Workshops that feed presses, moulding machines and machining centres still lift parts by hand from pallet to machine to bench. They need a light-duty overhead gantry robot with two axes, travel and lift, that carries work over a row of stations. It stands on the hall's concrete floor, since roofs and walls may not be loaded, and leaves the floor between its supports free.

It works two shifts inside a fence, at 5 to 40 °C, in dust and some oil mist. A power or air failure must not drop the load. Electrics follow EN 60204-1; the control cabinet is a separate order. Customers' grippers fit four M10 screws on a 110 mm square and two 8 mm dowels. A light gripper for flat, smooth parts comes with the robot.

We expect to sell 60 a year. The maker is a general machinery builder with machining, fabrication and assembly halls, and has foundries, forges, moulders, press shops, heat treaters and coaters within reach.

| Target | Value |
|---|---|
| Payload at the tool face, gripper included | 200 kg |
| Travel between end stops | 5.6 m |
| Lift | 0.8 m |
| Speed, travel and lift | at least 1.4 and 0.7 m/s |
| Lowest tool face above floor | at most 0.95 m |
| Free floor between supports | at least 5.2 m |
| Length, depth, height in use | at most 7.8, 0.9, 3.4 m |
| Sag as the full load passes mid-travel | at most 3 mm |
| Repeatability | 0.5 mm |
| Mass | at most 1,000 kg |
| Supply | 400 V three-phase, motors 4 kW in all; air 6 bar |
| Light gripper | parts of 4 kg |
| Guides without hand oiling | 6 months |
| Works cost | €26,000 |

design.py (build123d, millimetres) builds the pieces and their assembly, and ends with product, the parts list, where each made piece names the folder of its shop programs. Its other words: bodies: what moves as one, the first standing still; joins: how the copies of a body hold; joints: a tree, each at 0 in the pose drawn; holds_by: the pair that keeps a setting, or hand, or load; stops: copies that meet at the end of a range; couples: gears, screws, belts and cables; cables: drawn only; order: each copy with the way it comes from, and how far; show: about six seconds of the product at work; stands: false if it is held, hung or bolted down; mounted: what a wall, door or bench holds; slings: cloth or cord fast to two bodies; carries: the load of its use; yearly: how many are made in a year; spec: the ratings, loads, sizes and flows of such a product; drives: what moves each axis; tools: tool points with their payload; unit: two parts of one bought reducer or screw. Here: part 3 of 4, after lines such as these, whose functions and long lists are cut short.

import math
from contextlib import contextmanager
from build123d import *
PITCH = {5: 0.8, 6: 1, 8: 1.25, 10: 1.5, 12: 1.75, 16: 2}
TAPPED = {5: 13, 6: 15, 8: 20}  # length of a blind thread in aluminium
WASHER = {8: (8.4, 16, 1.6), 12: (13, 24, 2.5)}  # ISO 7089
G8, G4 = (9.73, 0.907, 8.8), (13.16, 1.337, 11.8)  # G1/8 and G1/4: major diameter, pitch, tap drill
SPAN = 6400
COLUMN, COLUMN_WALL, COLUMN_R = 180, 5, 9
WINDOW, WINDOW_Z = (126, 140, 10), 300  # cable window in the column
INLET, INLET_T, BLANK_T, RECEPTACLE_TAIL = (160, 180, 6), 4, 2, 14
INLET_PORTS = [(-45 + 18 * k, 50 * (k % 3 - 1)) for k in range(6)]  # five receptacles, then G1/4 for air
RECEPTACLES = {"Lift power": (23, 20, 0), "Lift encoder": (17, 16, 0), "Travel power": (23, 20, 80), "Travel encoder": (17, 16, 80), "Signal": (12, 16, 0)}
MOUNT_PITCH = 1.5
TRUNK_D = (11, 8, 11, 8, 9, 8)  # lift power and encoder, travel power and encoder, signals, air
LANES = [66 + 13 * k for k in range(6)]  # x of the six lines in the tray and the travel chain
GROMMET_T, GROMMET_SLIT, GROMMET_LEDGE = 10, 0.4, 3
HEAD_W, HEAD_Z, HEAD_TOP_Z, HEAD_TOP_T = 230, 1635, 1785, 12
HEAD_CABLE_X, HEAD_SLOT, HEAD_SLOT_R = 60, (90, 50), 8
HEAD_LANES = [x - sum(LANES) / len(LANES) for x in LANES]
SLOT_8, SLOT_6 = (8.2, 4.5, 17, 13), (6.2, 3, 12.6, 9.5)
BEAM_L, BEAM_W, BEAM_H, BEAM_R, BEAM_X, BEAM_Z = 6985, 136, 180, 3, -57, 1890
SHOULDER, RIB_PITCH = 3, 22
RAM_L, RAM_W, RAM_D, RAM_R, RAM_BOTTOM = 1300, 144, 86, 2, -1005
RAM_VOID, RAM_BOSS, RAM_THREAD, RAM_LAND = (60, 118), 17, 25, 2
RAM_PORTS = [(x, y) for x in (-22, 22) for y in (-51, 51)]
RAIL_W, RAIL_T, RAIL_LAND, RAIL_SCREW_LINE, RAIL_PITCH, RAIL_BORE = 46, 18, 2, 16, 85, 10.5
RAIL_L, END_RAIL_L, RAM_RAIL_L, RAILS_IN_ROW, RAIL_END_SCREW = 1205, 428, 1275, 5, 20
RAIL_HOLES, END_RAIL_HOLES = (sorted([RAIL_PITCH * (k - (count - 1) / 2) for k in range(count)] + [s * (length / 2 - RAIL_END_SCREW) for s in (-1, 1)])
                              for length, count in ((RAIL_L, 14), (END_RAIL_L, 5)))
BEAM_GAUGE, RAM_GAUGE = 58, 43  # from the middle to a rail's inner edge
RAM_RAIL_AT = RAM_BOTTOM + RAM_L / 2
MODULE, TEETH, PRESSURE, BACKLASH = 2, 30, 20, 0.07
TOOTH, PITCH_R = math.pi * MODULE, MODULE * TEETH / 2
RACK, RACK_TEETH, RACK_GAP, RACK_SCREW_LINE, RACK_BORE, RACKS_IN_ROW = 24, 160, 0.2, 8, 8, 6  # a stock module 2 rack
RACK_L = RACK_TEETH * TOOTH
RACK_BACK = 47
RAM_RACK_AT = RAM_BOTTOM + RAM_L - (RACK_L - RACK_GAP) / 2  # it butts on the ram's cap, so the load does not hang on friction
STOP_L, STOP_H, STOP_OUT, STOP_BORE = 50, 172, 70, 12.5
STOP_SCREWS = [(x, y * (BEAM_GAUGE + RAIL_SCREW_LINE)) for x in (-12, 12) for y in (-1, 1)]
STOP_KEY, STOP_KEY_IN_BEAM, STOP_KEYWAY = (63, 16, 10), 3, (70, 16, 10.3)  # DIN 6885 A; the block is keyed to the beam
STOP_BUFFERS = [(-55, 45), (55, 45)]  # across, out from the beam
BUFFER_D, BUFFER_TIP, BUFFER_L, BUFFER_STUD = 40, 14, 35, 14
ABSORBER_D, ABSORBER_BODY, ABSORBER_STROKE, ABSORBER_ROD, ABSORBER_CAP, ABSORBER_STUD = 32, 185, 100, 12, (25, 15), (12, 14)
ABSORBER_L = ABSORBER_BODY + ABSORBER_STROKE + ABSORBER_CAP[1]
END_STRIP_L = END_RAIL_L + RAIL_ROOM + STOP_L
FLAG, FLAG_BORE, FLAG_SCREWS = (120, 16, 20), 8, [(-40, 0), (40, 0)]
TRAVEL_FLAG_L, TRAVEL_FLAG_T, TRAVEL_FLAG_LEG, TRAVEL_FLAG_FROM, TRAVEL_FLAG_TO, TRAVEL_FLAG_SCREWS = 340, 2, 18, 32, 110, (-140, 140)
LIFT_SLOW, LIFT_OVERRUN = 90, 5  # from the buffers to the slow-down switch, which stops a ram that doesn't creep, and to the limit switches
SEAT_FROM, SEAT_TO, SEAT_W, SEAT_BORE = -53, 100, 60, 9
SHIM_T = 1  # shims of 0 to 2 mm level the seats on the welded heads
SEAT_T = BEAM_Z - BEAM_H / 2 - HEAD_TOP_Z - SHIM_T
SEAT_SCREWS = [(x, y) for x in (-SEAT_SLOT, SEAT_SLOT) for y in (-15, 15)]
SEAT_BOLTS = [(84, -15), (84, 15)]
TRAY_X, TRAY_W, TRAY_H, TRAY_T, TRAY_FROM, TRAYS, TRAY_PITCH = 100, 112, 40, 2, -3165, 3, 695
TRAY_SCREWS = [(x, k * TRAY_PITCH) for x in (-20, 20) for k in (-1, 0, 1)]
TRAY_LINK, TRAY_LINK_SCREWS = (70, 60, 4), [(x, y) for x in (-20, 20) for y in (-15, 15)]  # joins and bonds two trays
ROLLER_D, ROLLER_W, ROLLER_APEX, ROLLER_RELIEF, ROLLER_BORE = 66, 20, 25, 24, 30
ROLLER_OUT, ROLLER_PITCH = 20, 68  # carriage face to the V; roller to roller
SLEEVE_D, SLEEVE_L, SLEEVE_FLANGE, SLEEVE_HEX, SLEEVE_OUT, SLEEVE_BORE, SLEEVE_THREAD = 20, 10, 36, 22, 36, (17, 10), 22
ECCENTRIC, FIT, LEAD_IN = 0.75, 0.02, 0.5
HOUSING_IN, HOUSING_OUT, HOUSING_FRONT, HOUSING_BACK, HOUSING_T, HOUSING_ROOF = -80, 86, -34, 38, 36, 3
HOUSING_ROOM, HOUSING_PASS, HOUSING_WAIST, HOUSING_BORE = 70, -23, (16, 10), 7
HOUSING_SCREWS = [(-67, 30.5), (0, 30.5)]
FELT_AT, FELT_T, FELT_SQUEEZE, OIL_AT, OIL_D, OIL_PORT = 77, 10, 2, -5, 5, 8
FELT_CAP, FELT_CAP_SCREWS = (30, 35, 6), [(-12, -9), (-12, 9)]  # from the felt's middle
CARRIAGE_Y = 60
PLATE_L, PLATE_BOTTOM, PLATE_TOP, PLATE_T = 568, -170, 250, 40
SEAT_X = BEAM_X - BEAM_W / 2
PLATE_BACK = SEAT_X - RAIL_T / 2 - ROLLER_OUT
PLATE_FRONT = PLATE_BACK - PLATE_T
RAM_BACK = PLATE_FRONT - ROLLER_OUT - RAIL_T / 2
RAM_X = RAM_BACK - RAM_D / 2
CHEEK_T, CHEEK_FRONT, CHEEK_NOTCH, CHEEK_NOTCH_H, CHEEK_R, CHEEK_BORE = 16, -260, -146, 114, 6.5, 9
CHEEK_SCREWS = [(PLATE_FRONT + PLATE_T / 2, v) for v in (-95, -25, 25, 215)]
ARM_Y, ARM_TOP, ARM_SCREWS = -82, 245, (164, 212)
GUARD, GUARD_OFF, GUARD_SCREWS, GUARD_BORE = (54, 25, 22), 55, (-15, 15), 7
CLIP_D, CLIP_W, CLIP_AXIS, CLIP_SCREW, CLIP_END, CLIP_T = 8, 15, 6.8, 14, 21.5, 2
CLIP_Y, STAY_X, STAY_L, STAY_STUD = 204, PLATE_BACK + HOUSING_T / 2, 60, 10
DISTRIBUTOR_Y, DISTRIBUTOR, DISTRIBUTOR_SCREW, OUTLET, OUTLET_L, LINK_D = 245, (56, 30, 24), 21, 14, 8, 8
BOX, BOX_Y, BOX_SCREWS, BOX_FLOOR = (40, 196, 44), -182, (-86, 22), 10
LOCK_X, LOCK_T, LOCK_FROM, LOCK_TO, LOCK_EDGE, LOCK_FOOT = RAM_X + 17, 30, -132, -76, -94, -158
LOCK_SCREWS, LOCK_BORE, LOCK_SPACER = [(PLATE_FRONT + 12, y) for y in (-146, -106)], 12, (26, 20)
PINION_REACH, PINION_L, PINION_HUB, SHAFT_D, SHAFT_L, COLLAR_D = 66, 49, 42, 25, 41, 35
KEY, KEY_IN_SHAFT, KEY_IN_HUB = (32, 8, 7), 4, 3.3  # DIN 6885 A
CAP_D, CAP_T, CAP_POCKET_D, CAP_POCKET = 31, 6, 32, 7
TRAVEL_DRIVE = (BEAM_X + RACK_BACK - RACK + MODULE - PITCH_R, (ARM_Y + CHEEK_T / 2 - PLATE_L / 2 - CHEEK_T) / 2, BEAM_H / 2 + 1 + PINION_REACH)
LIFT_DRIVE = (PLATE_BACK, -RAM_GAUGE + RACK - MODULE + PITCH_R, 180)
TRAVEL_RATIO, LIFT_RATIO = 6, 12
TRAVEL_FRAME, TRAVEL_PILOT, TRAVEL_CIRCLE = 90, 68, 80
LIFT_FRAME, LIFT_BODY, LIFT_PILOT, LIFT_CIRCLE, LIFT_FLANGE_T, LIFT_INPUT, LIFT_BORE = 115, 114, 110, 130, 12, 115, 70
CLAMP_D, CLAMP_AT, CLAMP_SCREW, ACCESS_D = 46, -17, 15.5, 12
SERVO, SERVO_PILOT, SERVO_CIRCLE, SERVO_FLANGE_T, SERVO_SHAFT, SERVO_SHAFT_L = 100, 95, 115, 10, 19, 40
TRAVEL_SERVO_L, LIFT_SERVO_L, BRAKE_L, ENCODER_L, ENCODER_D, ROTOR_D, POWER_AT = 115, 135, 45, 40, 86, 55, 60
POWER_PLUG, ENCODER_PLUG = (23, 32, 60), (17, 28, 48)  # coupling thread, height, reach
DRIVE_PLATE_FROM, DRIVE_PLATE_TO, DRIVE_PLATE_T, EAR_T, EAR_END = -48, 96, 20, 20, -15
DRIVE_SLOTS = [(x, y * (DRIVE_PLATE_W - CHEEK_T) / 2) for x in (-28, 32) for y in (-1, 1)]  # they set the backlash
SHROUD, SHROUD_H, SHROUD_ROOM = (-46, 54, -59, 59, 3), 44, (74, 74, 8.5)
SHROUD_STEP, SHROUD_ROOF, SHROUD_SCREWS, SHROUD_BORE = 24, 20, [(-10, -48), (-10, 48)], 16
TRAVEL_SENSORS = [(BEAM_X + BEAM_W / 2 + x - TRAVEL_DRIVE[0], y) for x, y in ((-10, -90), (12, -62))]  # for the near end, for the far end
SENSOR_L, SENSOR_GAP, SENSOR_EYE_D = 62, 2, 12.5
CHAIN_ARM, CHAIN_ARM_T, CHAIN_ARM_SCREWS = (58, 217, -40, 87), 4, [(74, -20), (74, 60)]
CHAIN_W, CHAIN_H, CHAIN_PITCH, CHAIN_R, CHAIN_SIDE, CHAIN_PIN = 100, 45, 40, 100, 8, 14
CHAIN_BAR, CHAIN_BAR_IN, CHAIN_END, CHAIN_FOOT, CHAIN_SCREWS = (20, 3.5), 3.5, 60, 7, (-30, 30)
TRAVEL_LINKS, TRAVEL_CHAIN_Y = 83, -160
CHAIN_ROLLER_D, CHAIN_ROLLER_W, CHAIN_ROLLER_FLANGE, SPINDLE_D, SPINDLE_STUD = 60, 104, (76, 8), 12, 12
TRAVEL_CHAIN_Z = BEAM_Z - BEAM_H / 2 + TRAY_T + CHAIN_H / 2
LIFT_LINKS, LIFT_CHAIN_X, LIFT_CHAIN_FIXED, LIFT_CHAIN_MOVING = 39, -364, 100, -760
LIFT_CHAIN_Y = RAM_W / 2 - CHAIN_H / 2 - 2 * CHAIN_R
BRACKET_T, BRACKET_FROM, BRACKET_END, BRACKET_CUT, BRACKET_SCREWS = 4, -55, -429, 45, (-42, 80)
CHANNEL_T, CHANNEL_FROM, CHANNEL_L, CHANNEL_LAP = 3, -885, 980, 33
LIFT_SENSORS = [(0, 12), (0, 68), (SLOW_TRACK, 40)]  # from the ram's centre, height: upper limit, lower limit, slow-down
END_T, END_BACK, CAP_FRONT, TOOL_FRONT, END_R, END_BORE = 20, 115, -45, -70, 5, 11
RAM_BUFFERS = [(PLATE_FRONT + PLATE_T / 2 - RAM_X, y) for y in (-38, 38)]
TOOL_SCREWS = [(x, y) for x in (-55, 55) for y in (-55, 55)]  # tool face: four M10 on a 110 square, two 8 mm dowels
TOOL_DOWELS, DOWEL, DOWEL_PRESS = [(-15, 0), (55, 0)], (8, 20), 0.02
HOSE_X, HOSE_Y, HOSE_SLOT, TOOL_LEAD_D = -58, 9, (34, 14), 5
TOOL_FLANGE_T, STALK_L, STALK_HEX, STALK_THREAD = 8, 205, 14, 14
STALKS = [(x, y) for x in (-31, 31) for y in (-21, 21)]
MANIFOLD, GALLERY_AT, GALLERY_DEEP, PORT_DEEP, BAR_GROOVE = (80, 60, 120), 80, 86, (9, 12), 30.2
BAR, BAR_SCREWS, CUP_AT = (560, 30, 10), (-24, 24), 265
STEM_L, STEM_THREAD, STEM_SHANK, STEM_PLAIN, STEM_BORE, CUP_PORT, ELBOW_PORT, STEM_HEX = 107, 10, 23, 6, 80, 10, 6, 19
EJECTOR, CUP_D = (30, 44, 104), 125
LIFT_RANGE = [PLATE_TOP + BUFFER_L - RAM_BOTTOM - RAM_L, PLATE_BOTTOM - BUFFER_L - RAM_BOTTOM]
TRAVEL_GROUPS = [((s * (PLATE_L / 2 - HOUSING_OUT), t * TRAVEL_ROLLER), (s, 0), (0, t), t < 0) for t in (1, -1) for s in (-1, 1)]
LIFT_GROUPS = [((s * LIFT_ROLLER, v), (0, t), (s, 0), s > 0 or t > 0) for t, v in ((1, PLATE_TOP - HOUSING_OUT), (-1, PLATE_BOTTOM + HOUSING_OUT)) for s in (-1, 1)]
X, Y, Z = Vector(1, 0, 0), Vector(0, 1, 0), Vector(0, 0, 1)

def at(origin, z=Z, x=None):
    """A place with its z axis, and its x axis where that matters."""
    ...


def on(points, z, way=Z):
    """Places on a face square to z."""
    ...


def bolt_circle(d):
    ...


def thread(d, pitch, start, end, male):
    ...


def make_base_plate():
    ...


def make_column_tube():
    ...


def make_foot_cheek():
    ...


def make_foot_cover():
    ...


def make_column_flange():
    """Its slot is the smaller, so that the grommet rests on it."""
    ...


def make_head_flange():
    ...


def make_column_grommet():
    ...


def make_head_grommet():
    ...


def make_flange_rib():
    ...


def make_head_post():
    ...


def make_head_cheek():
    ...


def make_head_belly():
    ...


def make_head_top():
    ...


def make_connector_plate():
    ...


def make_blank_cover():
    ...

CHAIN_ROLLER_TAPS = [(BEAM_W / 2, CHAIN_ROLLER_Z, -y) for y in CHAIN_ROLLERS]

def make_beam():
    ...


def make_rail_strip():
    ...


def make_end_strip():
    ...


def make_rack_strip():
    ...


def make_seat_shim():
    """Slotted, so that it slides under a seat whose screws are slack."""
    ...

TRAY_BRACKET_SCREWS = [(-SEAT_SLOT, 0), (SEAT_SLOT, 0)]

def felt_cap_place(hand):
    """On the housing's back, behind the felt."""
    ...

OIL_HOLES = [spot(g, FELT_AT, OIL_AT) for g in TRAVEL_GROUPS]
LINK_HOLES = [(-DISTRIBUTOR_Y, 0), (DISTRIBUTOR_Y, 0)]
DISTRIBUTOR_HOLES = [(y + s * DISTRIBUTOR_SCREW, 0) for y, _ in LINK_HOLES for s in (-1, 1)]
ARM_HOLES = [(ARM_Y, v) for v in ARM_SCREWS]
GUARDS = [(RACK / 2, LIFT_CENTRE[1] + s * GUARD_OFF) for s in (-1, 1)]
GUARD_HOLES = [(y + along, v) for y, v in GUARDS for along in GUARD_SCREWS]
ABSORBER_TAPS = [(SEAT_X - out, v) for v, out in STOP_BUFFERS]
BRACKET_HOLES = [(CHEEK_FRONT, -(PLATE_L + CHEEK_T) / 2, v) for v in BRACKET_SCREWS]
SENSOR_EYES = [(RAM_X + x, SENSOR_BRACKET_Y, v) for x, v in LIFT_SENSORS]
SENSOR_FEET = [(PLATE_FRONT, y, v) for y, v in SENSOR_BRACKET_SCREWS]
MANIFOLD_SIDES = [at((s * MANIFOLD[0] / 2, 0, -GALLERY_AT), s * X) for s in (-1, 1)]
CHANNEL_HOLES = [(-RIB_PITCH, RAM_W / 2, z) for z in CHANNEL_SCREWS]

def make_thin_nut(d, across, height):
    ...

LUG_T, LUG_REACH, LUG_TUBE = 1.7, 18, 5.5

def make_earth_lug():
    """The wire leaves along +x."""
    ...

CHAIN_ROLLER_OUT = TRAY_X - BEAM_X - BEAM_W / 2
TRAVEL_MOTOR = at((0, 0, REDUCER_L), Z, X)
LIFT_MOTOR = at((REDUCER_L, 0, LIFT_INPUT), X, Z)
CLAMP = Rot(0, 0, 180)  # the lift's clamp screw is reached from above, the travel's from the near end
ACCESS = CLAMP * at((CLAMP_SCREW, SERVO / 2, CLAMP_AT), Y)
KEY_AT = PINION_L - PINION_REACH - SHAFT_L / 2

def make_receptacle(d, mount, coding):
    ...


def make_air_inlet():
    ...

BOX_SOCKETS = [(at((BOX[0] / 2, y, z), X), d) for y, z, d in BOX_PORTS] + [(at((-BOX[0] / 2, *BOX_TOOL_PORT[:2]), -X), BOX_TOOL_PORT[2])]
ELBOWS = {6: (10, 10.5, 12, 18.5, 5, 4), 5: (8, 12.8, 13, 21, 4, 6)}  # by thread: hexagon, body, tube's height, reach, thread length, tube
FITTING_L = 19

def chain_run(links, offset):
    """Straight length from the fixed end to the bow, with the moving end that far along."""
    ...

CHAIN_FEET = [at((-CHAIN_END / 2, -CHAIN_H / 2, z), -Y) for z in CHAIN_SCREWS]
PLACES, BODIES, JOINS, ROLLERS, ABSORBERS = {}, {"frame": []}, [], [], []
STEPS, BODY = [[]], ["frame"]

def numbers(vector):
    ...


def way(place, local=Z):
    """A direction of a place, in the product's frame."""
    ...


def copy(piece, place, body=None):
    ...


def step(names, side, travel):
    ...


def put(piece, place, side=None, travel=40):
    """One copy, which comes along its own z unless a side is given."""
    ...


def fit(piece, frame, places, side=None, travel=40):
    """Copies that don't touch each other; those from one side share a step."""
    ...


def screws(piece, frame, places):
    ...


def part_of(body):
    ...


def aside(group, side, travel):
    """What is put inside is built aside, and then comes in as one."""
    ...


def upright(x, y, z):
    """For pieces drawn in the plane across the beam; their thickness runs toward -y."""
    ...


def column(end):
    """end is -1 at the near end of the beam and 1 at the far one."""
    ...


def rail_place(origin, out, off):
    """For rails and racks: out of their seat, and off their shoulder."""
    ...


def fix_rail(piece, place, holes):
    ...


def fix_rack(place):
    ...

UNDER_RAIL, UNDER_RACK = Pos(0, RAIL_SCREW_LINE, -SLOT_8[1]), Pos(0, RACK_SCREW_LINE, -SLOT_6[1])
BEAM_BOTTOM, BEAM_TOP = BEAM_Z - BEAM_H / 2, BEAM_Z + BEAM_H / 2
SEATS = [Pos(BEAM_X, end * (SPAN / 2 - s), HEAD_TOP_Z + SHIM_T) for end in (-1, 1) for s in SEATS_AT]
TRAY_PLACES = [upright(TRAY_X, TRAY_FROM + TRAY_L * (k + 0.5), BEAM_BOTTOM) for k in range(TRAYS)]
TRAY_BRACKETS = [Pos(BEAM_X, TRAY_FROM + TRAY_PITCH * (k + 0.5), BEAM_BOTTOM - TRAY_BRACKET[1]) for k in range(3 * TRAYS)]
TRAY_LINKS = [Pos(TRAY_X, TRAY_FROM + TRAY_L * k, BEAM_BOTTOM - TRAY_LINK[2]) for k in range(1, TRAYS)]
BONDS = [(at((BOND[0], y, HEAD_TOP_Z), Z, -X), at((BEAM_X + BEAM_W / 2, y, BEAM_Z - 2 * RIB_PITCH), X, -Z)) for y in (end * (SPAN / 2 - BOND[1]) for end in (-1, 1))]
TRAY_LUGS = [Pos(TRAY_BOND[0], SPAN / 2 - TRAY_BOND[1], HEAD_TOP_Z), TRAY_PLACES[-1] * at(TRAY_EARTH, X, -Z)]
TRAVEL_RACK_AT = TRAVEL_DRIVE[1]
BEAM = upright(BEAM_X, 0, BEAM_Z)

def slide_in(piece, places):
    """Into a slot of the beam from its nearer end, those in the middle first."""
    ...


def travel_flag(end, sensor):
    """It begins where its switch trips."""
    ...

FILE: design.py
def beam():
    def rail_at(y, row):
        return rail_place((SEAT_X, y, BEAM_Z + row * BEAM_GAUGE), -X, row * Z)

    rails = [rail_at(RAIL_L * (k - (RAILS_IN_ROW - 1) / 2), row) for row in (1, -1) for k in range(RAILS_IN_ROW)]
    racks = [rail_place((BEAM_X + RACK_BACK, TRAVEL_RACK_AT + RACK_L * (k - (RACKS_IN_ROW - 1) / 2), BEAM_TOP), Z, -X) for k in range(RACKS_IN_ROW)]
    ends = [(end, row) for row in (1, -1) for end in (-1, 1)]
    feet = [(p, SEAT_SCREWS) for p in SEATS] + [(p, TRAY_BRACKET_SCREWS) for p in TRAY_BRACKETS]
    fit("Seat shim", Pos(0, 0, -SHIM_T), SEATS)
    with aside("beam", Z, 60):
        put("Beam", BEAM)
        slide_in("Rail strip", [p * UNDER_RAIL for p in rails])
        slide_in("End strip", [at((SEAT_X + SLOT_8[1], end * (BEAM_L - END_STRIP_L) / 2, BEAM_Z + row * (BEAM_GAUGE + RAIL_SCREW_LINE)), -X, end * Y) for end, row in ends])
        slide_in("Rack strip", [p * UNDER_RACK for p in racks])
        slide_in("Slot nut M8", [at((BEAM_X + x, p.position.Y + y, BEAM_BOTTOM + SLOT_8[1]), -Z, Y) for p, holes in feet for x, y in holes])
        for place in rails:
            fix_rail("Rail", place, RAIL_HOLES)
        for end, row in ends:
            fix_rail("End rail", rail_at(end * (RAILS_IN_ROW * RAIL_L + END_RAIL_L) / 2, row), END_RAIL_HOLES)
        for place in racks:
            fix_rack(place)
        for end, sensor in zip((-1, 1), TRAVEL_SENSORS):
            travel_flag(end, sensor)
        slide_in("Slot nut M6", [at(lug.position - X * SLOT_6[1], X, Y) for _, lug in BONDS])
        fit("Beam seat", Pos(), SEATS, -Z)
        screws("Cap screw M8x16", Pos(), [p * q for p in SEATS for q in on(SEAT_SCREWS, SEAT_BORE, -Z)])
        fit("Flat bracket", Pos(), [TRAY_BRACKETS[0], TRAY_BRACKETS[-1]], -Z)
        fit("Tray bracket", Pos(), [upright(BEAM_X, p.position.Y, BEAM_BOTTOM) for p in TRAY_BRACKETS[1:-1]], -Z)
        screws("Cap screw M8x16", Pos(), [p * q for p in TRAY_BRACKETS for q in on(TRAY_BRACKET_SCREWS, 0, -Z)])
    fit("Washer M12", Pos(), [p * q for p in SEATS for q in on(SEAT_BOLTS, SEAT_T)], travel=10)
    screws("Cap screw M12x30", Pos(), [p * q for p in SEATS for q in on(SEAT_BOLTS, SEAT_T + WASHER[12][2])])
    lugs = [lug for bond in BONDS for lug in bond] + TRAY_LUGS[:1]  # paint and anodising are taken off under them
    fit("Earth lug", Pos(), lugs, travel=10)
    screws("Button screw M6x10", Pos(), [lug * Pos(0, 0, LUG_T) for lug in lugs])
    for place in TRAY_PLACES:
        put("Tray", place, Z, 60)
    screws("Button screw M5x10", Pos(), [p * at((x, TRAY_T, -y), Y) for p in TRAY_PLACES for x, y in TRAY_SCREWS])
    fit("Tray link", Pos(), TRAY_LINKS, -Z)
    screws("Button screw M5x8", Pos(), [p * q for p in TRAY_LINKS for q in on(TRAY_LINK_SCREWS, TRAY_LINK[2] + TRAY_T)])
    put("Earth lug", TRAY_LUGS[1], travel=10)
    screws("Button screw M6x12", TRAY_LUGS[1], [Pos(0, 0, LUG_T)])
    put("Nut M6", TRAY_LUGS[1] * at((0, 0, -TRAY_T), -Z), travel=12)
    for k, p in enumerate(CHAIN_ROLLER_TAPS, 1):
        spindle = BEAM * at(p, X)
        step([copy("Chain spindle", spindle), copy("Chain roller", spindle * Pos(0, 0, CHAIN_ROLLER_OUT), f"chain roller {k}")], X, SPINDLE_STUD + 2)


CARRIAGE = Pos(0, CARRIAGE_Y, BEAM_Z)
PLATE = CARRIAGE * at((PLATE_FRONT, 0, 0), X, Y)
RAM = CARRIAGE * Pos(RAM_X, 0, 0)


def roller_groups():
    """Each group's joint, its place on the plate, the end at which its felt sits, and whether its sleeves are eccentric."""
    for joint, groups, face, out in (("travel", TRAVEL_GROUPS, PLATE_T, Z), ("lift", LIFT_GROUPS, 0, -Z)):
        for centre, along, off, eccentric in groups:
            x = Vector(*off).cross(out)
            yield joint, PLATE * at((*centre, face), out, x), round(x.dot(Vector(*along))), eccentric


def roller(joint, place, eccentric):
    """place is on the roller's axis at the plate's face; its x points the way of the sleeve's throw."""
    body, seat = f"{joint} roller {len(ROLLERS) % 8 + 1}", place * Pos(-ECCENTRIC * eccentric, 0, 0)
    wheel = copy("Eccentric V roller" if eccentric else "V roller", place * Pos(0, 0, ROLLER_OUT), body)
    step([copy("Eccentric sleeve" if eccentric else "Datum sleeve", seat), wheel], way(place), 2 * SLEEVE_L)
    screws("Cap screw M10x55", seat, [Pos(0, 0, SLEEVE_OUT - SLEEVE_BORE[1])])
    ROLLERS.append((joint, body, wheel, place))


def toward_middle(place):
    """An elbow's place, with its tube pointing to the distributors' height."""
    return at(place.position, way(place), Z if place.position.Z < BEAM_Z else -Z)


@part_of("carriage")
def wipers(axis):
    """They go in once the rails are between the rollers and the preload is set, and are changed without moving anything else."""
    for place, hand in ((place, hand) for joint, place, hand, _ in roller_groups() if joint == axis):
        cap = place * felt_cap_place(hand)
        put("Felt wiper", place * at((hand * FELT_AT - FELT_T / 2, 0, 0), X, Y), way(cap), HOUSING_BACK - HOUSING_FRONT + 2)
        put("Felt cap", cap, travel=10)
        screws("Cap screw M5x16", cap, on(FELT_CAP_SCREWS, FELT_CAP[2]))
        if axis == "lift":
            put("Oil elbow", toward_middle(cap * Pos(0, 0, FELT_CAP[2])), travel=10)
        else:
            put("Button screw M6x6", cap * Pos(0, 0, FELT_CAP[2]), travel=10)  # plugs the port: these felts are fed through the plate


def absorber(place):
    body = f"absorber {len(ABSORBERS) + 1}"
    step([copy("Absorber body", place), copy("Absorber rod", place, body)], way(place), ABSORBER_STUD[1] + 2)
    ABSORBERS.append((body, place))


def carriage():
    with part_of("carriage"), aside("carriage", -Y, BEAM_L // 2 + PLATE_L + ABSORBER_L):
        put("Carriage plate", PLATE)
        put("Drive arm", CARRIAGE * upright(0, ARM_Y + CHEEK_T / 2, 0), X)
        screws("Cap screw M8x45", PLATE, on(ARM_HOLES, CHEEK_BORE, -Z))
        for joint, place, hand, eccentric in roller_groups():
            for s in (-1, 1):
                roller(joint, place * Pos(s * ROLLER_PITCH / 2, 0, 0) * Rot(0, 0, 90 - 90 * hand), eccentric)
        fit("Pinion guard", PLATE, on(GUARDS, 0, -Z))
        screws("Cap screw M6x25", PLATE, on(GUARD_HOLES, GUARD_BORE - GUARD[2], -Z))
        for place in on(OIL_HOLES, 0, -Z):
            put("Oil elbow", toward_middle(PLATE * place), travel=10)
        for _, place, hand, _ in roller_groups():
            put("Right housing" if hand > 0 else "Left housing", place, travel=50)
            screws("Cap screw M6x40", place, on([(hand * x, y) for x, y in HOUSING_SCREWS], HOUSING_T - HOUSING_BORE))
        for piece, y, side in (("Near cheek", -PLATE_L / 2, -Y), ("Far cheek", PLATE_L / 2 + CHEEK_T, Y)):
            put(piece, CARRIAGE * upright(0, y, 0), side)
            screws("Cap screw M8x25", CARRIAGE, [at(Vector(x, 0, v) + side * (PLATE_L / 2 + CHEEK_T - CHEEK_BORE), side) for x, v in CHEEK_SCREWS])
            for x, v in ABSORBER_TAPS:
                absorber(CARRIAGE * at(Vector(x, 0, v) + side * (PLATE_L / 2 + CHEEK_T), side, X))
        near, far = on(LINK_HOLES, 0, -Z)
        fit("Oil distributor", PLATE, [near, far])
        screws("Cap screw M5x35", PLATE, on(DISTRIBUTOR_HOLES, -DISTRIBUTOR[2], -Z))
        screws("Set screw M10x10", PLATE, [near * Pos(0, 0, DISTRIBUTOR[2])])
        put("Oil dispenser", PLATE * far * Pos(0, 0, DISTRIBUTOR[2]))
        lock = CARRIAGE * Pos(0, 0, PLATE_BOTTOM - LOCK_T)
        put("Lock block", lock, -Z)
        screws("Cap screw M8x35", lock, on(LOCK_SCREWS, LOCK_BORE, -Z))
        bolt = lock * at((LOCK_X, LOCK_FROM, LOCK_T / 2), -Y)
        put("Lock spacer", bolt)
        screws("Cap screw M16x70", bolt, [Pos(0, 0, LOCK_SPACER[1])])
        put("Sensor bracket", CARRIAGE, -X)
        screws("Cap screw M5x12", CARRIAGE, [at(Vector(p) - X * BRACKET_T, -X) for p in SENSOR_FEET])
        for x, y, v in SENSOR_EYES:
            with aside(f"lift switch {v}", Y, 50):
                put("Limit switch", CARRIAGE * at((x, RAM_W / 2 + FLAG[2] + SENSOR_GAP, v), Y))
                put("Switch nut", CARRIAGE * at((x, y + BRACKET_T, v), Y), travel=45)
            put("Switch nut", CARRIAGE * at((x, y, v), -Y), travel=22)
    wipers("travel")
    for end in (-1, 1):
        block = at((SEAT_X, end * (BEAM_L - STOP_L) / 2, BEAM_Z), -X, -end * Y)
        put("Stop key", block * at((0, 0, SHOULDER - STOP_KEY_IN_BEAM), Z, Y), travel=10)
        with aside(f"stop {end}", -X, 40):
            put("Stop block", block)
            fit("Buffer", block, [at((STOP_L / 2, y, z), X) for y, z in STOP_BUFFERS])
        screws("Cap screw M8x70", block, on(STOP_SCREWS, STOP_OUT - STOP_BORE))


def lift_flag(sensor, end, overrun):
    """Its track and the height of its middle; end is 0 for the bottom of the lift and 1 for the top."""
    x, v = LIFT_SENSORS[sensor]
    return x, v - LIFT_RANGE[end] + (1 - 2 * end) * (FLAG[0] / 2 - overrun)


RAM_FLAGS = [lift_flag(0, 1, LIFT_OVERRUN), lift_flag(1, 0, LIFT_OVERRUN), lift_flag(2, 1, LIFT_SLOW), lift_flag(2, 0, LIFT_SLOW)]
CHANNEL = RAM * Pos(0, 0, CHANNEL_FROM)
TOOL_FACE = RAM * Pos(0, 0, RAM_BOTTOM - END_T)
MANIFOLD_TOP = TOOL_FACE * Pos(0, 0, -TOOL_FLANGE_T - STALK_L)


def fix_ram_end(piece, place):
    with aside(piece.lower(), way(place), 50):
        put(piece, place)
        fit("Buffer", place, on(RAM_BUFFERS, 0, -Z))
    screws("Cap screw M10x30", place, on(RAM_PORTS, END_T - END_BORE))


@part_of("ram")
def ram():
    rails = [CARRIAGE * rail_place((RAM_BACK, s * RAM_GAUGE, RAM_RAIL_AT), X, s * Y) for s in (-1, 1)]
    rack = CARRIAGE * rail_place((RAM_BACK + RAM_LAND, -RAM_GAUGE, RAM_RACK_AT), X, Y)
    with aside("ram", Z, RAM_L):
        put("Ram", RAM * Pos(0, 0, RAM_BOTTOM))
        fit("Rail strip", Pos(), [p * UNDER_RAIL for p in rails], Z, RAM_L)
        put("Rack strip", rack * UNDER_RACK, Z, RAM_L)
        for place in rails:
            fix_rail("Ram rail", place, RAIL_HOLES)
        fix_rack(rack)
        for flag in (RAM * at((x, RAM_W / 2, v), Y, Z) for x, v in RAM_FLAGS):
            for p in on(FLAG_SCREWS, -SLOT_6[1]):
                put("Slot nut M6", flag * p, Z, RAM_L)
            put("Lift flag", flag)
            screws("Cap screw M6x20", flag, on(FLAG_SCREWS, FLAG[2] - FLAG_BORE))
        for p in CHANNEL_HOLES:
            put("Slot nut M6", CHANNEL * at(Vector(p) - Y * SLOT_6[1], Y, Z), Z, RAM_L)
        put("Chain channel", CHANNEL, Y)
        screws("Button screw M6x12", CHANNEL, [at(Vector(p) + Y * CHANNEL_T, Y) for p in CHANNEL_HOLES])
        fix_ram_end("Ram cap", RAM * Pos(0, 0, RAM_BOTTOM + RAM_L))
    fix_ram_end("Tool plate", RAM * at((0, 0, RAM_BOTTOM), -Z, X))
    for pin in fit("Dowel", TOOL_FACE, on(TOOL_DOWELS, 1 - TOOL_FLANGE_T), -Z):
        JOINS.append([pin, "Tool plate-1", "press"])
    JOINS.append([put("Tool grommet", TOOL_FACE * at((HOSE_X, 0, END_T - GROMMET_T), Z, Y), travel=GROMMET_T + 2), "Tool plate-1", "press"])
    wipers("lift")


BAR_UNDERSIDE = MANIFOLD_TOP * Pos(0, 0, -MANIFOLD[2])


@part_of("ram")
def tool():
    with aside("tool", -Z, 30):
        put("Manifold", MANIFOLD_TOP)
        put("Ejector", MANIFOLD_TOP)
        put("Sensor plug M8", MANIFOLD_TOP * Pos(0, HOSE_Y, EJECTOR[2]))
        fit("Push-in fitting", MANIFOLD_TOP, MANIFOLD_SIDES)
        fit("Tool post", MANIFOLD_TOP, on(STALKS, 0))
        put("Tool flange", TOOL_FACE * Pos(0, 0, -TOOL_FLANGE_T))
        screws("Countersunk screw M8x20", TOOL_FACE, on(STALKS, 0))
        put("Cup bar", BAR_UNDERSIDE, -Z)
        screws("Cap screw M6x20", BAR_UNDERSIDE, on([(x, 0) for x in BAR_SCREWS], 0, -Z))
        for s in (-1, 1):
            stem = BAR_UNDERSIDE * at((s * CUP_AT, 0, 0), -Z, X)
            put("Cup stem", stem)
            put("Lock nut M10", BAR_UNDERSIDE * Pos(s * CUP_AT, 0, BAR[2]))
            put("Vacuum elbow", BAR_UNDERSIDE * at((s * CUP_AT, 0, STEM_SHANK), Z, -s * X))
            step([copy(piece, stem * Pos(0, 0, STEM_L)) for piece in ("Cup fitting", "Suction cup")], -Z, 20)
    screws("Cap screw M10x25", TOOL_FACE, on(TOOL_SCREWS, -TOOL_FLANGE_T, -Z))


TRAVEL_REDUCER, LIFT_REDUCER = CARRIAGE * Pos(*TRAVEL_DRIVE), CARRIAGE * at(LIFT_DRIVE, X, Y)


def gear_motor(axis, reducer, motor, turn, length, outlet):
    """Reducer, pinion and servo motor of one axis; turn puts the pinion's teeth in the rack's gaps, and the cables leave along outlet."""
    title, pinion, rotor = axis.capitalize(), axis + " pinion", axis + " rotor"
    shaft, motor = reducer * Rot(0, 0, turn), reducer * motor
    hub = copy(title + " reducer input", motor * CLAMP, rotor)
    step([copy(title + " reducer", reducer), copy(title + " reducer output", shaft, pinion), hub], way(reducer), 80)
    with part_of(pinion):
        put("Key", shaft * at((SHAFT_D / 2 - KEY_IN_SHAFT, 0, KEY_AT), X, Z), travel=10)
        put("Pinion", shaft * Pos(0, 0, -PINION_REACH), -way(shaft), 60)
        cap = shaft * at((0, 0, CAP_POCKET - CAP_T - PINION_REACH), -Z)
        put("Pinion cap", cap)
        screws("Countersunk screw M8x20", cap, [Pos()])
    parts = [copy(title + " stator", motor), copy(title + " rotor", motor, rotor), copy(title + " brake", motor * Pos(0, 0, length)),
             copy(title + " encoder", motor * Pos(0, 0, length + BRAKE_L))]
    step(parts, way(motor), 60)
    JOINS.append([hub, parts[1], "clamp"])
    screws("Cap screw M6x20", motor, on(bolt_circle(SERVO_CIRCLE), SERVO_FLANGE_T))
    with part_of(rotor):
        put("Cap screw M6x20", motor * CLAMP * at((CLAMP_SCREW, 6, CLAMP_AT), Y), travel=SERVO)
    put("Access plug", motor * ACCESS, travel=10)
    for plug, z in (("Motor plug", POWER_AT), ("Encoder plug", length + BRAKE_L + ENCODER_L / 2)):
        put(plug, at((motor * Pos(SERVO / 2, 0, z)).position, way(motor, X), outlet), travel=20)


@part_of("carriage")
def drives():
    with aside("lift drive", X, 90):
        gear_motor("lift", LIFT_REDUCER, LIFT_MOTOR, 180 + math.degrees((LIFT_DRIVE[2] - RAM_RACK_AT) / PITCH_R), LIFT_SERVO_L, -Y)
    screws("Cap screw M8x30", LIFT_REDUCER, on(bolt_circle(LIFT_CIRCLE), LIFT_FLANGE_T))
    with aside("travel drive", Z, 80):
        gear_motor("travel", TRAVEL_REDUCER, TRAVEL_MOTOR, -math.degrees((CARRIAGE_Y + TRAVEL_DRIVE[1] - TRAVEL_RACK_AT) / PITCH_R), TRAVEL_SERVO_L, Y)
        put("Drive plate", TRAVEL_REDUCER * Pos(0, 0, -DRIVE_PLATE_T), -Z, 80)
        screws("Cap screw M6x30", TRAVEL_REDUCER, on(bolt_circle(TRAVEL_CIRCLE), -DRIVE_PLATE_T, -Z))
        shroud = TRAVEL_REDUCER * at((0, 0, -DRIVE_PLATE_T), -Z, X)
        put("Pinion shroud", shroud, travel=60)
        screws("Cap screw M6x40", shroud, on(SHROUD_SCREWS, SHROUD_H - SHROUD_BORE))
        fit("Limit switch", TRAVEL_REDUCER, on(TRAVEL_SENSORS, TRAVEL_FLAG_TO + SENSOR_GAP - TRAVEL_DRIVE[2]), -Z, 70)
        fit("Switch nut", TRAVEL_REDUCER, on(TRAVEL_SENSORS, -DRIVE_PLATE_T, -Z) + on(TRAVEL_SENSORS, 0), travel=26)
    fit("Washer M8", TRAVEL_REDUCER, on(DRIVE_SLOTS, 0), travel=10)
    screws("Cap screw M8x35", TRAVEL_REDUCER, on(DRIVE_SLOTS, WASHER[8][2]))
    with aside("distribution box", Z, 30):
        put("Distribution box", BOX_PLACE)
        for place, d in BOX_SOCKETS:
            put(f"Sensor plug M{d}", BOX_PLACE * place, travel=10)
    screws("Cap screw M5x20", BOX_PLACE, on([(0, y) for y in BOX_SCREWS], BOX_FLOOR))
    put("Hose stay", CARRIAGE * Pos(STAY_X, ARM_Y, ARM_TOP))
    fit("Cable clip", CARRIAGE, CLIPS, travel=10)
    screws("Button screw M6x12", CARRIAGE, [clip * Pos(0, 0, CLIP_T) for clip in CLIPS])


# The clips of the lift switches' leads and of the air hose, which leaves its clip askew to pass 47 from the ram's rail
CLIPS = [at((PLATE_FRONT + PLATE_T / 2, CLIP_Y, PLATE_TOP), Z, Y), at((STAY_X, ARM_Y, ARM_TOP + STAY_L), Z, Y - X)]
BOX_PLACE = CARRIAGE * Pos(PLATE_FRONT + PLATE_T / 2, BOX_Y, PLATE_TOP)
TRAVEL_CHAIN = at((TRAY_X, TRAVEL_CHAIN_Y, TRAVEL_CHAIN_Z), -X, -Y)
LIFT_CHAIN = CARRIAGE * at((LIFT_CHAIN_X, LIFT_CHAIN_Y, LIFT_CHAIN_FIXED), -X, Z)
TRAVEL_OFFSET, LIFT_OFFSET = -CARRIAGE_Y, LIFT_CHAIN_MOVING - LIFT_CHAIN_FIXED


def chain(title, place, offset, fixed, moving):
    """Laid in between its two bodies; gives a function that screws either end down through a sheet."""
    ends = {fixed: place, moving: place * Pos(offset, 2 * CHAIN_R) * Rot(180, 0, 0)}
    STEPS[-1].append({"put": [copy(title + " chain", place, fixed)] + [copy(title + " chain end", end, body) for body, end in ends.items()], "in_place": "threaded"})

    def screw_down(body, piece, sheet):
        with part_of(body):
            screws(piece, ends[body], [p * Pos(0, 0, sheet) for p in CHAIN_FEET])

    return screw_down

def chains():
    screw_down = chain("Travel", TRAVEL_CHAIN, TRAVEL_OFFSET, "frame", "carriage")
    screw_down("frame", "Button screw M5x8", TRAY_T)
    with part_of("carriage"):
        put("Chain arm", TRAVEL_REDUCER, X)
        screws("Cap screw M6x16", TRAVEL_REDUCER, on(CHAIN_ARM_SCREWS, CHAIN_ARM_T))
        screw_down("carriage", "Button screw M5x10", CHAIN_ARM_T)
        screw_down = chain("Lift", LIFT_CHAIN, LIFT_OFFSET, "carriage", "ram")
        screw_down("ram", "Button screw M5x10", CHANNEL_T)
        put("Chain bracket", CARRIAGE, -Y)
        screws("Cap screw M6x16", CARRIAGE, [at(Vector(p) - X * BRACKET_T, -X) for p in BRACKET_HOLES])
        screw_down("carriage", "Button screw M5x10", BRACKET_T)


column(-1)
column(1)
for build in (beam, carriage, ram, drives, chains, tool):
    build()


# ---------------------------------------------------------------- cables and hoses

def points(body, frame, *spots):
    """Corners of a cable's way; a fourth number is the bend's radius."""
    return [(body, (frame * Pos(*p[:3])).position, p[3] if len(p) > 3 else None) for p in spots]


def route(d, finish, corners):
    """A cable from corner to corner, bent at three diameters or more."""
    ways = [(b[1] - a[1]).normalized() for a, b in zip(corners, corners[1:])]
    through = [(corners[0][0], corners[0][1], ways[0])]
    for (body, p, r), before, after in zip(corners[1:], ways, ways[1:]):
        cut = (r or 3.1 * d) * math.tan(math.radians(before.get_angle(after)) / 2)
        for q, heading in ((p - before * cut, before), (p + after * cut, after)):
            if (q - through[-1][1]).length > 1:
                through.append((body, q, heading))
    through.append((corners[-1][0], corners[-1][1], ways[-1]))
    return {"d": d, "finish": finish, "through": [[body, numbers(p), numbers(heading)] for body, p, heading in through]}


def through_chain(chain, links, offset, lane, fixed, moving):
    tip = chain_run(links, offset) + CHAIN_R
    return (points(fixed, chain, (-CHAIN_END, 0, lane), (tip, 0, lane, CHAIN_R))
            + points(moving, chain, (tip, 2 * CHAIN_R, lane, CHAIN_R), (offset - CHAIN_END, 2 * CHAIN_R, lane)))


AIR_LANE, TOOL_LANE = LIFT_CHAIN_X + 15, LIFT_CHAIN_X - 5
AIR_IN, AIR_PAST, AIR_DROP = -70, -140, -96  # y of the hose before its clip, beside the ram, and down into the lift chain
AIR_CLIP = (CLIPS[1] * Pos(-CLIP_SCREW, 0, CLIP_AXIS)).position
CHAIN_EXIT = TRAVEL_CHAIN_Z + 2 * CHAIN_R - BEAM_Z


def trunk(k):
    """From the connector plate up the far column, along the tray and through the travel chain."""
    (x, z), y, lane, floor = INLET_PORTS[k], SPAN / 2, LANES[k], BEAM_BOTTOM + 11
    head, over = HEAD_CABLE_X + HEAD_LANES[k], HEAD_TOP_Z + 36
    return points("frame", Pos(), (x, y + COLUMN / 2 + INLET_T - RECEPTACLE_TAIL, WINDOW_Z - z), (x, y, WINDOW_Z - z), (x, y, HEAD_Z - 35), (head, y, HEAD_Z + 95), (head, y, over),
                  (lane, y - 100, over), (lane, y - 250, floor), (lane, 120, floor), (lane, -20, TRAVEL_CHAIN_Z)) + through_chain(TRAVEL_CHAIN, TRAVEL_LINKS, TRAVEL_OFFSET, TRAY_X - lane, "frame", "carriage")


def tip(piece, k, *local):
    """A point of a copy, seen from the carriage."""
    return tuple((CARRIAGE.inverse() * PLACES[piece][k] * Pos(*local)).position)


def aboard(*spots):
    return points("carriage", CARRIAGE, *spots)


def down_the_ram(x, drop, y, end):
    """Down at drop, up into the lift chain in the lane at x, and through the tool plate at y to the ejector."""
    run, below = RAM_W / 2 - CHAIN_H / 2, RAM_BOTTOM - END_T - TOOL_FLANGE_T - 29
    return (aboard((x, drop, -10), (x, LIFT_CHAIN_Y, -10)) + through_chain(LIFT_CHAIN, LIFT_LINKS, LIFT_OFFSET, LIFT_CHAIN_X - x, "carriage", "ram")
            + points("ram", CARRIAGE, (x, run, CHANNEL_FROM), (RAM_X + HOSE_X, y, RAM_BOTTOM + 45), (RAM_X + HOSE_X, y, below), (RAM_X, y, below), end))


def cables():
    (lift_power, travel_power), (lift_encoder, travel_encoder) = ([tip(plug, k, reach, 0, height) for k in range(2)]
                                                                  for plug, (_, height, reach) in (("Motor plug", POWER_PLUG), ("Encoder plug", ENCODER_PLUG)))
    plugs = [tip("Sensor plug M8", k, 0, 0, 28) for k in range(7)]
    switches = [tip("Limit switch", k, 0, 0, SENSOR_L) for k in range(5)]
    signal, inlet = tip("Sensor plug M12", 0, 0, 0, 42), tip("Ejector", 0, 0, -HOSE_Y, EJECTOR[2] + 14)
    v, tool_lead = CHAIN_EXIT, plugs[5][2]
    askew = [(AIR_CLIP.X + y - AIR_CLIP.Y, y) for y in (AIR_IN, AIR_PAST)]
    air = [(x, y, AIR_CLIP.Z) for x, y in ((LANES[5], AIR_IN), *askew, (RAM_X, AIR_PAST), (AIR_LANE, AIR_DROP))]
    trunks = [
        ("orange rubber", aboard((LANES[0], -40, v), (lift_power[0], 70, lift_power[2]), lift_power)),
        ("green rubber", aboard((LANES[1], -40, v), (LANES[1], 70, lift_encoder[2]), (LANES[1], 205, lift_encoder[2]), (lift_encoder[0], 245, lift_encoder[2]), lift_encoder)),
        ("orange rubber", aboard((LANES[2], -55, v), (LANES[2], -55, travel_power[2]), (travel_power[0], -55, travel_power[2]), travel_power)),
        ("green rubber", aboard((LANES[3], -38, v), (LANES[3], -38, travel_encoder[2]), (travel_encoder[0], -38, travel_encoder[2]), travel_encoder)),
        ("grey rubber", aboard((LANES[4], -70, v), (LANES[4], -70, signal[2]), (30, *signal[1:]), signal)),
        ("blue plastic", aboard((LANES[5], AIR_IN, v), *air) + down_the_ram(AIR_LANE, AIR_DROP, -HOSE_Y, inlet)),
    ]
    lines = [route(TRUNK_D[k], finish, trunk(k) + rest) for k, (finish, rest) in enumerate(trunks)]
    lines.append(route(TOOL_LEAD_D, "black rubber", aboard(plugs[5], (-260, *plugs[5][1:]), (-290, -115, tool_lead), (TOOL_LANE, -115, tool_lead)) + down_the_ram(TOOL_LANE, -115, HOSE_Y, plugs[6])))
    for switch, plug in zip(switches[3:], plugs):
        lines.append(route(4, "black rubber", aboard(switch, (*switch[:2], plug[2]), (plug[0] + 40, *plug[1:]), plug)))
    for switch, plug, (side, up), x in zip(switches, (plugs[3], plugs[2], plugs[4]), ((2, 1.2), (-2, 1.2), (0, -2.3)), (-100, -112, -88)):
        y, over = CLIP_Y - CLIP_SCREW + side, PLATE_TOP + CLIP_AXIS + up
        lines.append(route(3.2, "black rubber", aboard(switch, (switch[0], y, switch[2]), (switch[0], y, over), (x, y, over), (x, *plug[1:]), plug)))
    for k in range(len(PLACES["Oil elbow"])):
        x, y, v = tip("Oil elbow", k, ELBOWS[6][3], 0, ELBOWS[6][2])
        side, up = math.copysign(1, y), math.copysign(1, v)
        start = (PLATE_FRONT - DISTRIBUTOR[2] / 2, side * (DISTRIBUTOR_Y + (OUTLET if k < 4 else -OUTLET)), up * (DISTRIBUTOR[1] / 2 + OUTLET_L))
        lines.append(route(4, "white plastic", aboard(start, (*start[:2], start[2] + up * 20), (x, y, v - up * 20), (x, y, v))))
    lines.append(route(4, "white plastic", aboard(*[(x, s * DISTRIBUTOR_Y, 0) for s, x in ((1, PLATE_FRONT), (1, PLATE_BACK + 13), (-1, PLATE_BACK + 13), (-1, PLATE_FRONT))])))
    for k, s in enumerate((-1, 1)):
        a, b = tip("Push-in fitting", k, 0, 0, FITTING_L), tip("Vacuum elbow", k, ELBOWS[5][3], 0, ELBOWS[5][2])
        lines.append(route(6, "black plastic", points("ram", CARRIAGE, a, (a[0] + s * 50, *a[1:]), (b[0] - s * 50, *b[1:]), b)))
    for bond in BONDS + [TRAY_LUGS]:
        a, b = ((lug * Pos(LUG_REACH, 0, LUG_TUBE / 2)).position for lug in bond)
        corners = [(b.X, a.Y, a.Z)] + [(b.X, a.Y, b.Z)] * (bond is TRAY_LUGS)
        lines.append(route(5, "green-yellow plastic", points("frame", Pos(), tuple(a), *corners, tuple(b))))
    return lines


# ---------------------------------------------------------------- pieces

WHITE, ALLOY = "#eeede4 paint", "aluminium"
S235, DC01, C45, PLATE_ALLOY, PROFILE_ALLOY = "mild steel S235", "steel DC01", "steel C45", "aluminium 6061-T6", "aluminium 6063-T6"
MADE = [
    (S235, WHITE, ["Base plate", "Column tube", "Foot cover", "Foot cheek", "Column flange", "Flange rib", "Head flange", "Head post", "Head belly", "Head cheek", "Head top",
                   "Connector plate", "Chain arm", "Chain bracket", "Sensor bracket", "Tray bracket", "Flat bracket"]),
    (DC01, WHITE, ["Blank cover"]),
    ("galvanised steel DX51D", "zinc steel", ["Tray", "Seat shim", "Travel flag"]),
    ("aluminium 5052-H32", ALLOY, ["Chain channel"]),
    (PROFILE_ALLOY, ALLOY, ["Beam", "Ram"]),
    (PLATE_ALLOY, ALLOY, ["Beam seat", "Stop block", "Carriage plate", "Near cheek", "Far cheek", "Drive arm", "Drive plate", "Left housing", "Right housing",
                          "Ram cap", "Tool plate", "Cup bar", "Pinion guard", "Pinion shroud", "Felt cap", "Lock block"]),
    (PLATE_ALLOY, "black paint", ["Tool flange", "Manifold"]),
    ("alloy steel 42CrMo4", "steel", ["Rail", "End rail", "Ram rail"]),
    (C45, "blackened steel", ["Pinion cap", "Tool post", "Lock spacer"]),
    (S235, "zinc steel", ["Rail strip", "End strip", "Rack strip", "Lift flag", "Tray link"]),
    (C45, "zinc steel", ["Cup stem"]),
    ("case-hardening steel 16MnCr5", "steel", ["Pinion"]),
    ("felt", "grey felt", ["Felt wiper"]),
    ("rubber NBR", "black rubber", ["Column grommet", "Head grommet", "Tool grommet"]),
]
STANDARDS = {"Cap screw": "ISO4762", "Button screw": "ISO7380", "Countersunk screw": "ISO10642", "Set screw": "ISO4026", "Washer": "ISO7089", "Lock nut": "ISO7040", "Nut": "ISO4032"}
TRAVEL_SERVO = "AC servo motor 400 V 1.5 kW, 4.9 Nm, 3000 rpm, 100 mm flange, PTC thermal protector, absolute encoder, 24 V spring brake 8 Nm"
LIFT_SERVO = "AC servo motor 400 V 2.5 kW, 7.96 Nm, 3000 rpm, 100 mm flange, PTC thermal protector, absolute encoder, 24 V spring brake 14 Nm"
TRAVEL_GEARBOX = f"planetary gearbox 90, {TRAVEL_RATIO}:1, 110 Nm, under 8 arcmin, sealed"
LIFT_GEARBOX = f"right-angle planetary gearbox 115, {LIFT_RATIO}:1, 260 Nm, under 10 arcmin, sealed"
CUP = f"nitrile bellows cup {CUP_D} mm on a G1/4 nipple, 500 N at 0.6 bar of vacuum"
ROLLER = f"V track roller {ROLLER_D} x {ROLLER_W}, 90 degrees, two opposed rows of tapered rollers, sealed, C0 30 kN, on its %s hub for an M10 screw"
ABSORBER = f"hydraulic shock absorber {ABSORBER_D}, stroke {ABSORBER_STROKE}, 400 J a stroke, self-compensating, spring return, M12 stud"
CHAIN_ROLLER = f"flanged support roller {CHAIN_ROLLER_D} x {CHAIN_ROLLER_W} for an energy chain, on a spindle with an M8 stud"
RATINGS = {23: "6 poles, 630 V 30 A", 17: "12 poles, shielded, 60 V 3 A", 12: "12 poles, 30 V 1.5 A"}  # of connectors, by their coupling thread


def male(d, pitch, length):
    return thread(d, pitch, (0, 0, 0), (0, 0, -length), True)


def female(d, pitch, place, depth):
    return thread(d, pitch, numbers(place.position), numbers((place * Pos(0, 0, -depth)).position), False)


def unit(name, material, finish, grams, *threads):
    return {"bought": name, "material": material, "finish": finish, "grams": grams, **({"threads": list(threads)} if threads else {})}


def socket_thread(d, z):
    return thread(d, 1, (SERVO / 2, 0, z), (SERVO / 2 + 12, 0, z), True)


def motor_threads(motor):
    return [female(6, 1, motor * p, 14) for p in on(bolt_circle(SERVO_CIRCLE), 0)] + [female(ACCESS_D, 1, motor * ACCESS, 10)]


def gear_motor_pieces(title, servo, gearbox, motor, grams, *flange_threads):
    stator, rotor, housing, output = grams
    return {
        title + " stator": unit(servo, "steel", "black paint", stator, socket_thread(POWER_PLUG[0], POWER_AT)),
        title + " rotor": unit(servo, "steel", "steel", rotor),
        title + " encoder": unit(servo, "aluminium", "black paint", 300, socket_thread(ENCODER_PLUG[0], ENCODER_L / 2)),
        title + " brake": unit(servo, "steel", "black paint", 1400),
        title + " reducer": unit(gearbox, "steel", "aluminium", housing, *motor_threads(motor), *flange_threads),
        title + " reducer output": unit(gearbox, "steel", "steel", output, female(8, PITCH[8], at((0, 0, PINION_L - PINION_REACH - SHAFT_L), -Z), 22)),
        title + " reducer input": unit(gearbox, "steel", "steel", 480, female(6, 1, at((CLAMP_SCREW, -0.75, CLAMP_AT), Y), 16)),
    }


def chain_pieces(title, links):
    name = f"energy chain {CHAIN_W} x {CHAIN_H}, R{CHAIN_R}, {links} links, end brackets with tie combs and brass inserts"
    return {title + " chain": unit(name, "PA6", "black plastic", 45 * links),
            title + " chain end": unit(name, "PA6", "black plastic", 80, *[female(5, PITCH[5], p, CHAIN_FOOT) for p in CHAIN_FEET])}


PIECES = {
    **{name: {"folder": name.lower().replace(" ", "_"), "material": material, "finish": finish} for material, finish, names in MADE for name in names},
    **{name: {"bought": f"{STANDARDS[kind]} {size}"} for name in PLACES for kind, _, size in [name.rpartition(" ")] if kind in STANDARDS},
    "Dowel": {"bought": "ISO2338 %dx%d" % DOWEL},
    "Rack": unit(f"rack module {MODULE}, {RACK} x {RACK} x {RACK_L:.1f}, straight teeth, hardened and ground, quality 6, eight holes for M6", "steel", "blackened steel", 4080),
    "V roller": unit(ROLLER % "concentric", "steel", "steel", 330),
    "Datum sleeve": unit(ROLLER % "concentric", "steel", "blackened steel", 195),
    "Eccentric V roller": unit(ROLLER % "eccentric", "steel", "steel", 330),
    "Eccentric sleeve": unit(ROLLER % "eccentric", "steel", "blackened steel", 195),
    "Absorber body": unit(ABSORBER, "steel", "zinc steel", 830, male(ABSORBER_STUD[0], PITCH[ABSORBER_STUD[0]], ABSORBER_STUD[1])),
    "Absorber rod": unit(ABSORBER, "steel", "chrome", 200),
    "Chain roller": unit(CHAIN_ROLLER, "PA6", "black plastic", 390),
    "Chain spindle": unit(CHAIN_ROLLER, "steel", "zinc steel", 170, male(8, PITCH[8], SPINDLE_STUD)),
    "Slot nut M8": unit("slide-in T-slot nut, slot 8, M8", "mild steel", "zinc steel", 12.6, female(8, PITCH[8], Pos(0, 0, 1.2), 7.6)),
    "Slot nut M6": unit("slide-in T-slot nut, slot 6, M6", "mild steel", "zinc steel", 6.1, female(6, PITCH[6], Pos(0, 0, 0.9), 5.9)),
    "Receptacle nut M20": unit("hex lock nut M20x1.5, 24 across flats, 3 high", "brass", "nickel", 5.3, female(20, MOUNT_PITCH, Pos(0, 0, 3), 3)),
    "Receptacle nut M16": unit("hex lock nut M16x1.5, 19 across flats, 3 high", "brass", "nickel", 3, female(16, MOUNT_PITCH, Pos(0, 0, 3), 3)),
    "Air inlet nut": unit("hex lock nut G1/4, 17 across flats, 4 high", "brass", "nickel", 4.3, female(*G4[:2], Pos(0, 0, 4), 4)),
    "Earth lug": unit("bare ring terminal 6 mm2, M6", "copper, tinned", "tin", 2.1),
    "Cable clip": unit("rubber-lined steel cable clip for 8 mm, band 15, M6 eye", "zinc steel", "zinc steel", 9.9),
    "Hose stay": unit("brass hexagon spacer 10 across flats, 60 long, M6 stud and M6 hole", "brass", "brass", 43.8,
                      male(6, PITCH[6], STAY_STUD), female(6, PITCH[6], Pos(0, 0, STAY_L), 12)),
    "Key": unit("parallel key DIN6885 A 8 x 7 x 32, steel C45", "steel", "steel", 13),
    "Stop key": unit("parallel key DIN6885 A 16 x 10 x 63, steel C45", "steel", "steel", 75),
    "Buffer": unit(f"conical polyurethane stop buffer {BUFFER_D} x {BUFFER_L}, M8 stud", "polyurethane rubber", "black rubber", 45, male(8, PITCH[8], BUFFER_STUD)),
    **gear_motor_pieces("Travel", TRAVEL_SERVO, TRAVEL_GEARBOX, TRAVEL_MOTOR, (3300, 1800, 2100, 900), *[female(6, 1, p, 13) for p in on(bolt_circle(TRAVEL_CIRCLE), 0, -Z)]),
    **gear_motor_pieces("Lift", LIFT_SERVO, LIFT_GEARBOX, LIFT_MOTOR, (4100, 2100, 6800, 3600)),
    "Access plug": unit("gearbox access screw plug M12 x 1", "steel", "blackened steel", 7, male(ACCESS_D, 1, 6)),
    "Motor plug": unit(f"right-angle M23 servo power plug, keyed, {RATINGS[23]}", "zinc", "nickel", 120, female(23, 1, Pos(0, 0, 12), 12)),
    "Encoder plug": unit(f"right-angle M17 feedback plug, keyed, {RATINGS[17]}", "zinc", "nickel", 60, female(17, 1, Pos(0, 0, 12), 12)),
    **{name + " receptacle": unit(f"M{d} panel receptacle, {RATINGS[d]}, key coded at {coding} degrees, M{mount} x {MOUNT_PITCH} mounting", "brass", "nickel",
                                  {23: 55, 17: 35, 12: 25}[d], male(mount, MOUNT_PITCH, RECEPTACLE_TAIL)) for name, (d, mount, coding) in RECEPTACLES.items()},
    "Air inlet": unit("bulkhead push-in fitting G1/4, 8 mm tube, 10 bar", "brass", "nickel", 28, male(*G4[:2], RECEPTACLE_TAIL)),
    "Limit switch": unit("inductive proximity switch M12 x 1, flush, 4 mm, 24 V PNP, normally closed", "brass", "nickel", 30, thread(12, 1, (0, 0, 0), (0, 0, SENSOR_L - 6), True)),
    "Switch nut": unit("sensor lock nut M12 x 1, 17 across flats", "brass", "nickel", 4, female(12, 1, Pos(0, 0, 4), 4)),
    "Distribution box": unit("sensor distribution box 24 V 4 A, six 4-pole M8 ports of one signal each and a 12-pole M12 trunk, IP67", "PBT", "dark grey plastic", 260,
                             *[female(d, 1, place, 8) for place, d in BOX_SOCKETS]),
    "Sensor plug M8": unit("M8 sensor plug, keyed, 4 poles, 30 V 3 A", "TPU", "black plastic", 5, male(8, 1, 7)),
    "Sensor plug M12": unit("M12 sensor plug, keyed, 12 poles, 30 V 1.5 A", "TPU", "black plastic", 14, male(12, 1, 7)),
    "Oil distributor": unit("single-line oil distributor, four metering pistons of 0.03 ml a pulse, outlets for 4 mm tube", "aluminium", "aluminium", 130, female(10, PITCH[10], Pos(0, 0, DISTRIBUTOR[2]), 11)),
    "Oil dispenser": unit("self-powered oil dispenser 125 ml with timer and piston pump, 25 bar pulses with relief, M10", "PA6", "light grey plastic", 190, male(10, PITCH[10], 8)),
    "Oil elbow": unit("push-in elbow M6, 4 mm tube, swivelling, 10 bar", "brass", "nickel", 6.6, male(6, PITCH[6], ELBOWS[6][4])),
    "Vacuum elbow": unit("push-in elbow M5, 6 mm tube, swivelling, 10 bar", "brass", "nickel", 6.7, male(5, PITCH[5], ELBOWS[5][4])),
    "Push-in fitting": unit("push-in pneumatic fitting G1/8, 6 mm tube, straight, 10 bar", "brass", "nickel", 14.4, male(*G8[:2], 6)),
    "Ejector": unit("compact vacuum ejector 6 bar with 24 V 2 W valves, check valve and vacuum switch, IO-Link on a 4-pole M8 port", "aluminium", "aluminium", 240,
                    male(*G4[:2], 9), female(8, 1, Pos(0, HOSE_Y, EJECTOR[2]), 8)),
    "Cup fitting": unit(CUP, "brass", "nickel", 20.3, male(*G4[:2], 7.5)),
    "Suction cup": unit(CUP, "rubber NBR", "grey rubber", 51),
    **chain_pieces("Travel", TRAVEL_LINKS),
    **chain_pieces("Lift", LIFT_LINKS),
}
PIECES["Tool post"]["threads"] = [male(8, PITCH[8], STALK_THREAD)]
PIECES["Manifold"]["threads"] = [female(8, PITCH[8], p, TAPPED[8]) for p in on(STALKS, 0)]
PIECES["Cup stem"]["threads"] = [thread(STEM_THREAD, PITCH[STEM_THREAD], (0, 0, -STEM_PLAIN), (0, 0, -STEM_SHANK), True)]


# ---------------------------------------------------------------- joints and drives

def hinge(body, place, carrier="carriage"):
    return {"name": body, "type": "hinge", "on": carrier, "moves": body, "at": numbers(place.position), "axis": numbers(way(place))}


def nearest(piece, joint, place):
    """The length of that joint's rail or rack whose middle is nearest."""
    lengths = {f"{piece}-{k}": (p.position - place.position).length for k, p in enumerate(PLACES[piece], 1)}
    return min((name for name in lengths if name in BODIES["ram" if joint == "lift" else "frame"]), key=lengths.get)


EFFICIENCY = {"travel": 0.95, "lift": 0.94}


def drive(joint, torque, ratio, limit=3):
    """Force and speed at the rack, from the motor's rated torque at 3000 rpm; its peak is three times as much, unless the drive's torque limit is lower."""
    force = math.floor(torque * ratio * EFFICIENCY[joint] / PITCH_R * 1000)
    title = joint.capitalize()
    return {"joint": joint, "by": [title + " stator-1", title + " rotor-1"], "rated": force, "peak": math.floor(limit * force), "speed": math.floor(3000 / 60 / ratio * TEETH * TOOTH), "brake": True}


AXES = [("lift", LIFT_REDUCER, LIFT_MOTOR, LIFT_RATIO), ("travel", TRAVEL_REDUCER, TRAVEL_MOTOR, TRAVEL_RATIO)]


def inside(piece, *local):
    return numbers((PLACES[piece][0] * Pos(*local)).position)


def copies(piece, shape):
    return [place * shape for place in PLACES[piece]]


if __name__ == "__main__":
    assembly = Compound(children=[
        *copies("Base plate", make_base_plate()),  # Base plate
        *copies("Column tube", make_column_tube()),  # Column tube
        *copies("Foot cover", make_foot_cover()),  # Foot cover
        *copies("Foot cheek", make_foot_cheek()),  # Foot cheek
        *copies("Column flange", make_column_flange()),  # Column flange
        *copies("Flange rib", make_flange_rib()),  # Flange rib
        *copies("Blank cover", make_blank_cover()),  # Blank cover
        *copies("Head flange", make_head_flange()),  # Head flange
        *copies("Head post", make_head_post()),  # Head post
        *copies("Head belly", make_head_belly()),  # Head belly
        *copies("Head cheek", make_head_cheek()),  # Head cheek
        *copies("Head top", make_head_top()),  # Head top
        *copies("Column grommet", make_column_grommet()),  # Column grommet
        *copies("Head grommet", make_head_grommet()),  # Head grommet
        *copies("Connector plate", make_connector_plate()),  # Connector plate
        *copies("Lift power receptacle", make_receptacle(*RECEPTACLES["Lift power"])),  # Lift power receptacle
        *copies("Lift encoder receptacle", make_receptacle(*RECEPTACLES["Lift encoder"])),  # Lift encoder receptacle
        *copies("Travel power receptacle", make_receptacle(*RECEPTACLES["Travel power"])),  # Travel power receptacle
        *copies("Travel encoder receptacle", make_receptacle(*RECEPTACLES["Travel encoder"])),  # Travel encoder receptacle
        *copies("Signal receptacle", make_receptacle(*RECEPTACLES["Signal"])),  # Signal receptacle
        *copies("Air inlet", make_air_inlet()),  # Air inlet
        *copies("Receptacle nut M20", make_thin_nut(20, 24, 3)),  # Receptacle nut M20
        *copies("Receptacle nut M16", make_thin_nut(16, 19, 3)),  # Receptacle nut M16
        *copies("Air inlet nut", make_thin_nut(G4[0], 17, 4)),  # Air inlet nut
        *copies("Seat shim", make_seat_shim()),  # Seat shim
        *copies("Earth lug", make_earth_lug()),  # Earth lug
        *copies("Beam", make_beam()),  # Beam
        *copies("Rail strip", make_rail_strip()),  # Rail strip
        *copies("End strip", make_end_strip()),  # End strip
        *copies("Rack strip", make_rack_strip()),  # Rack strip
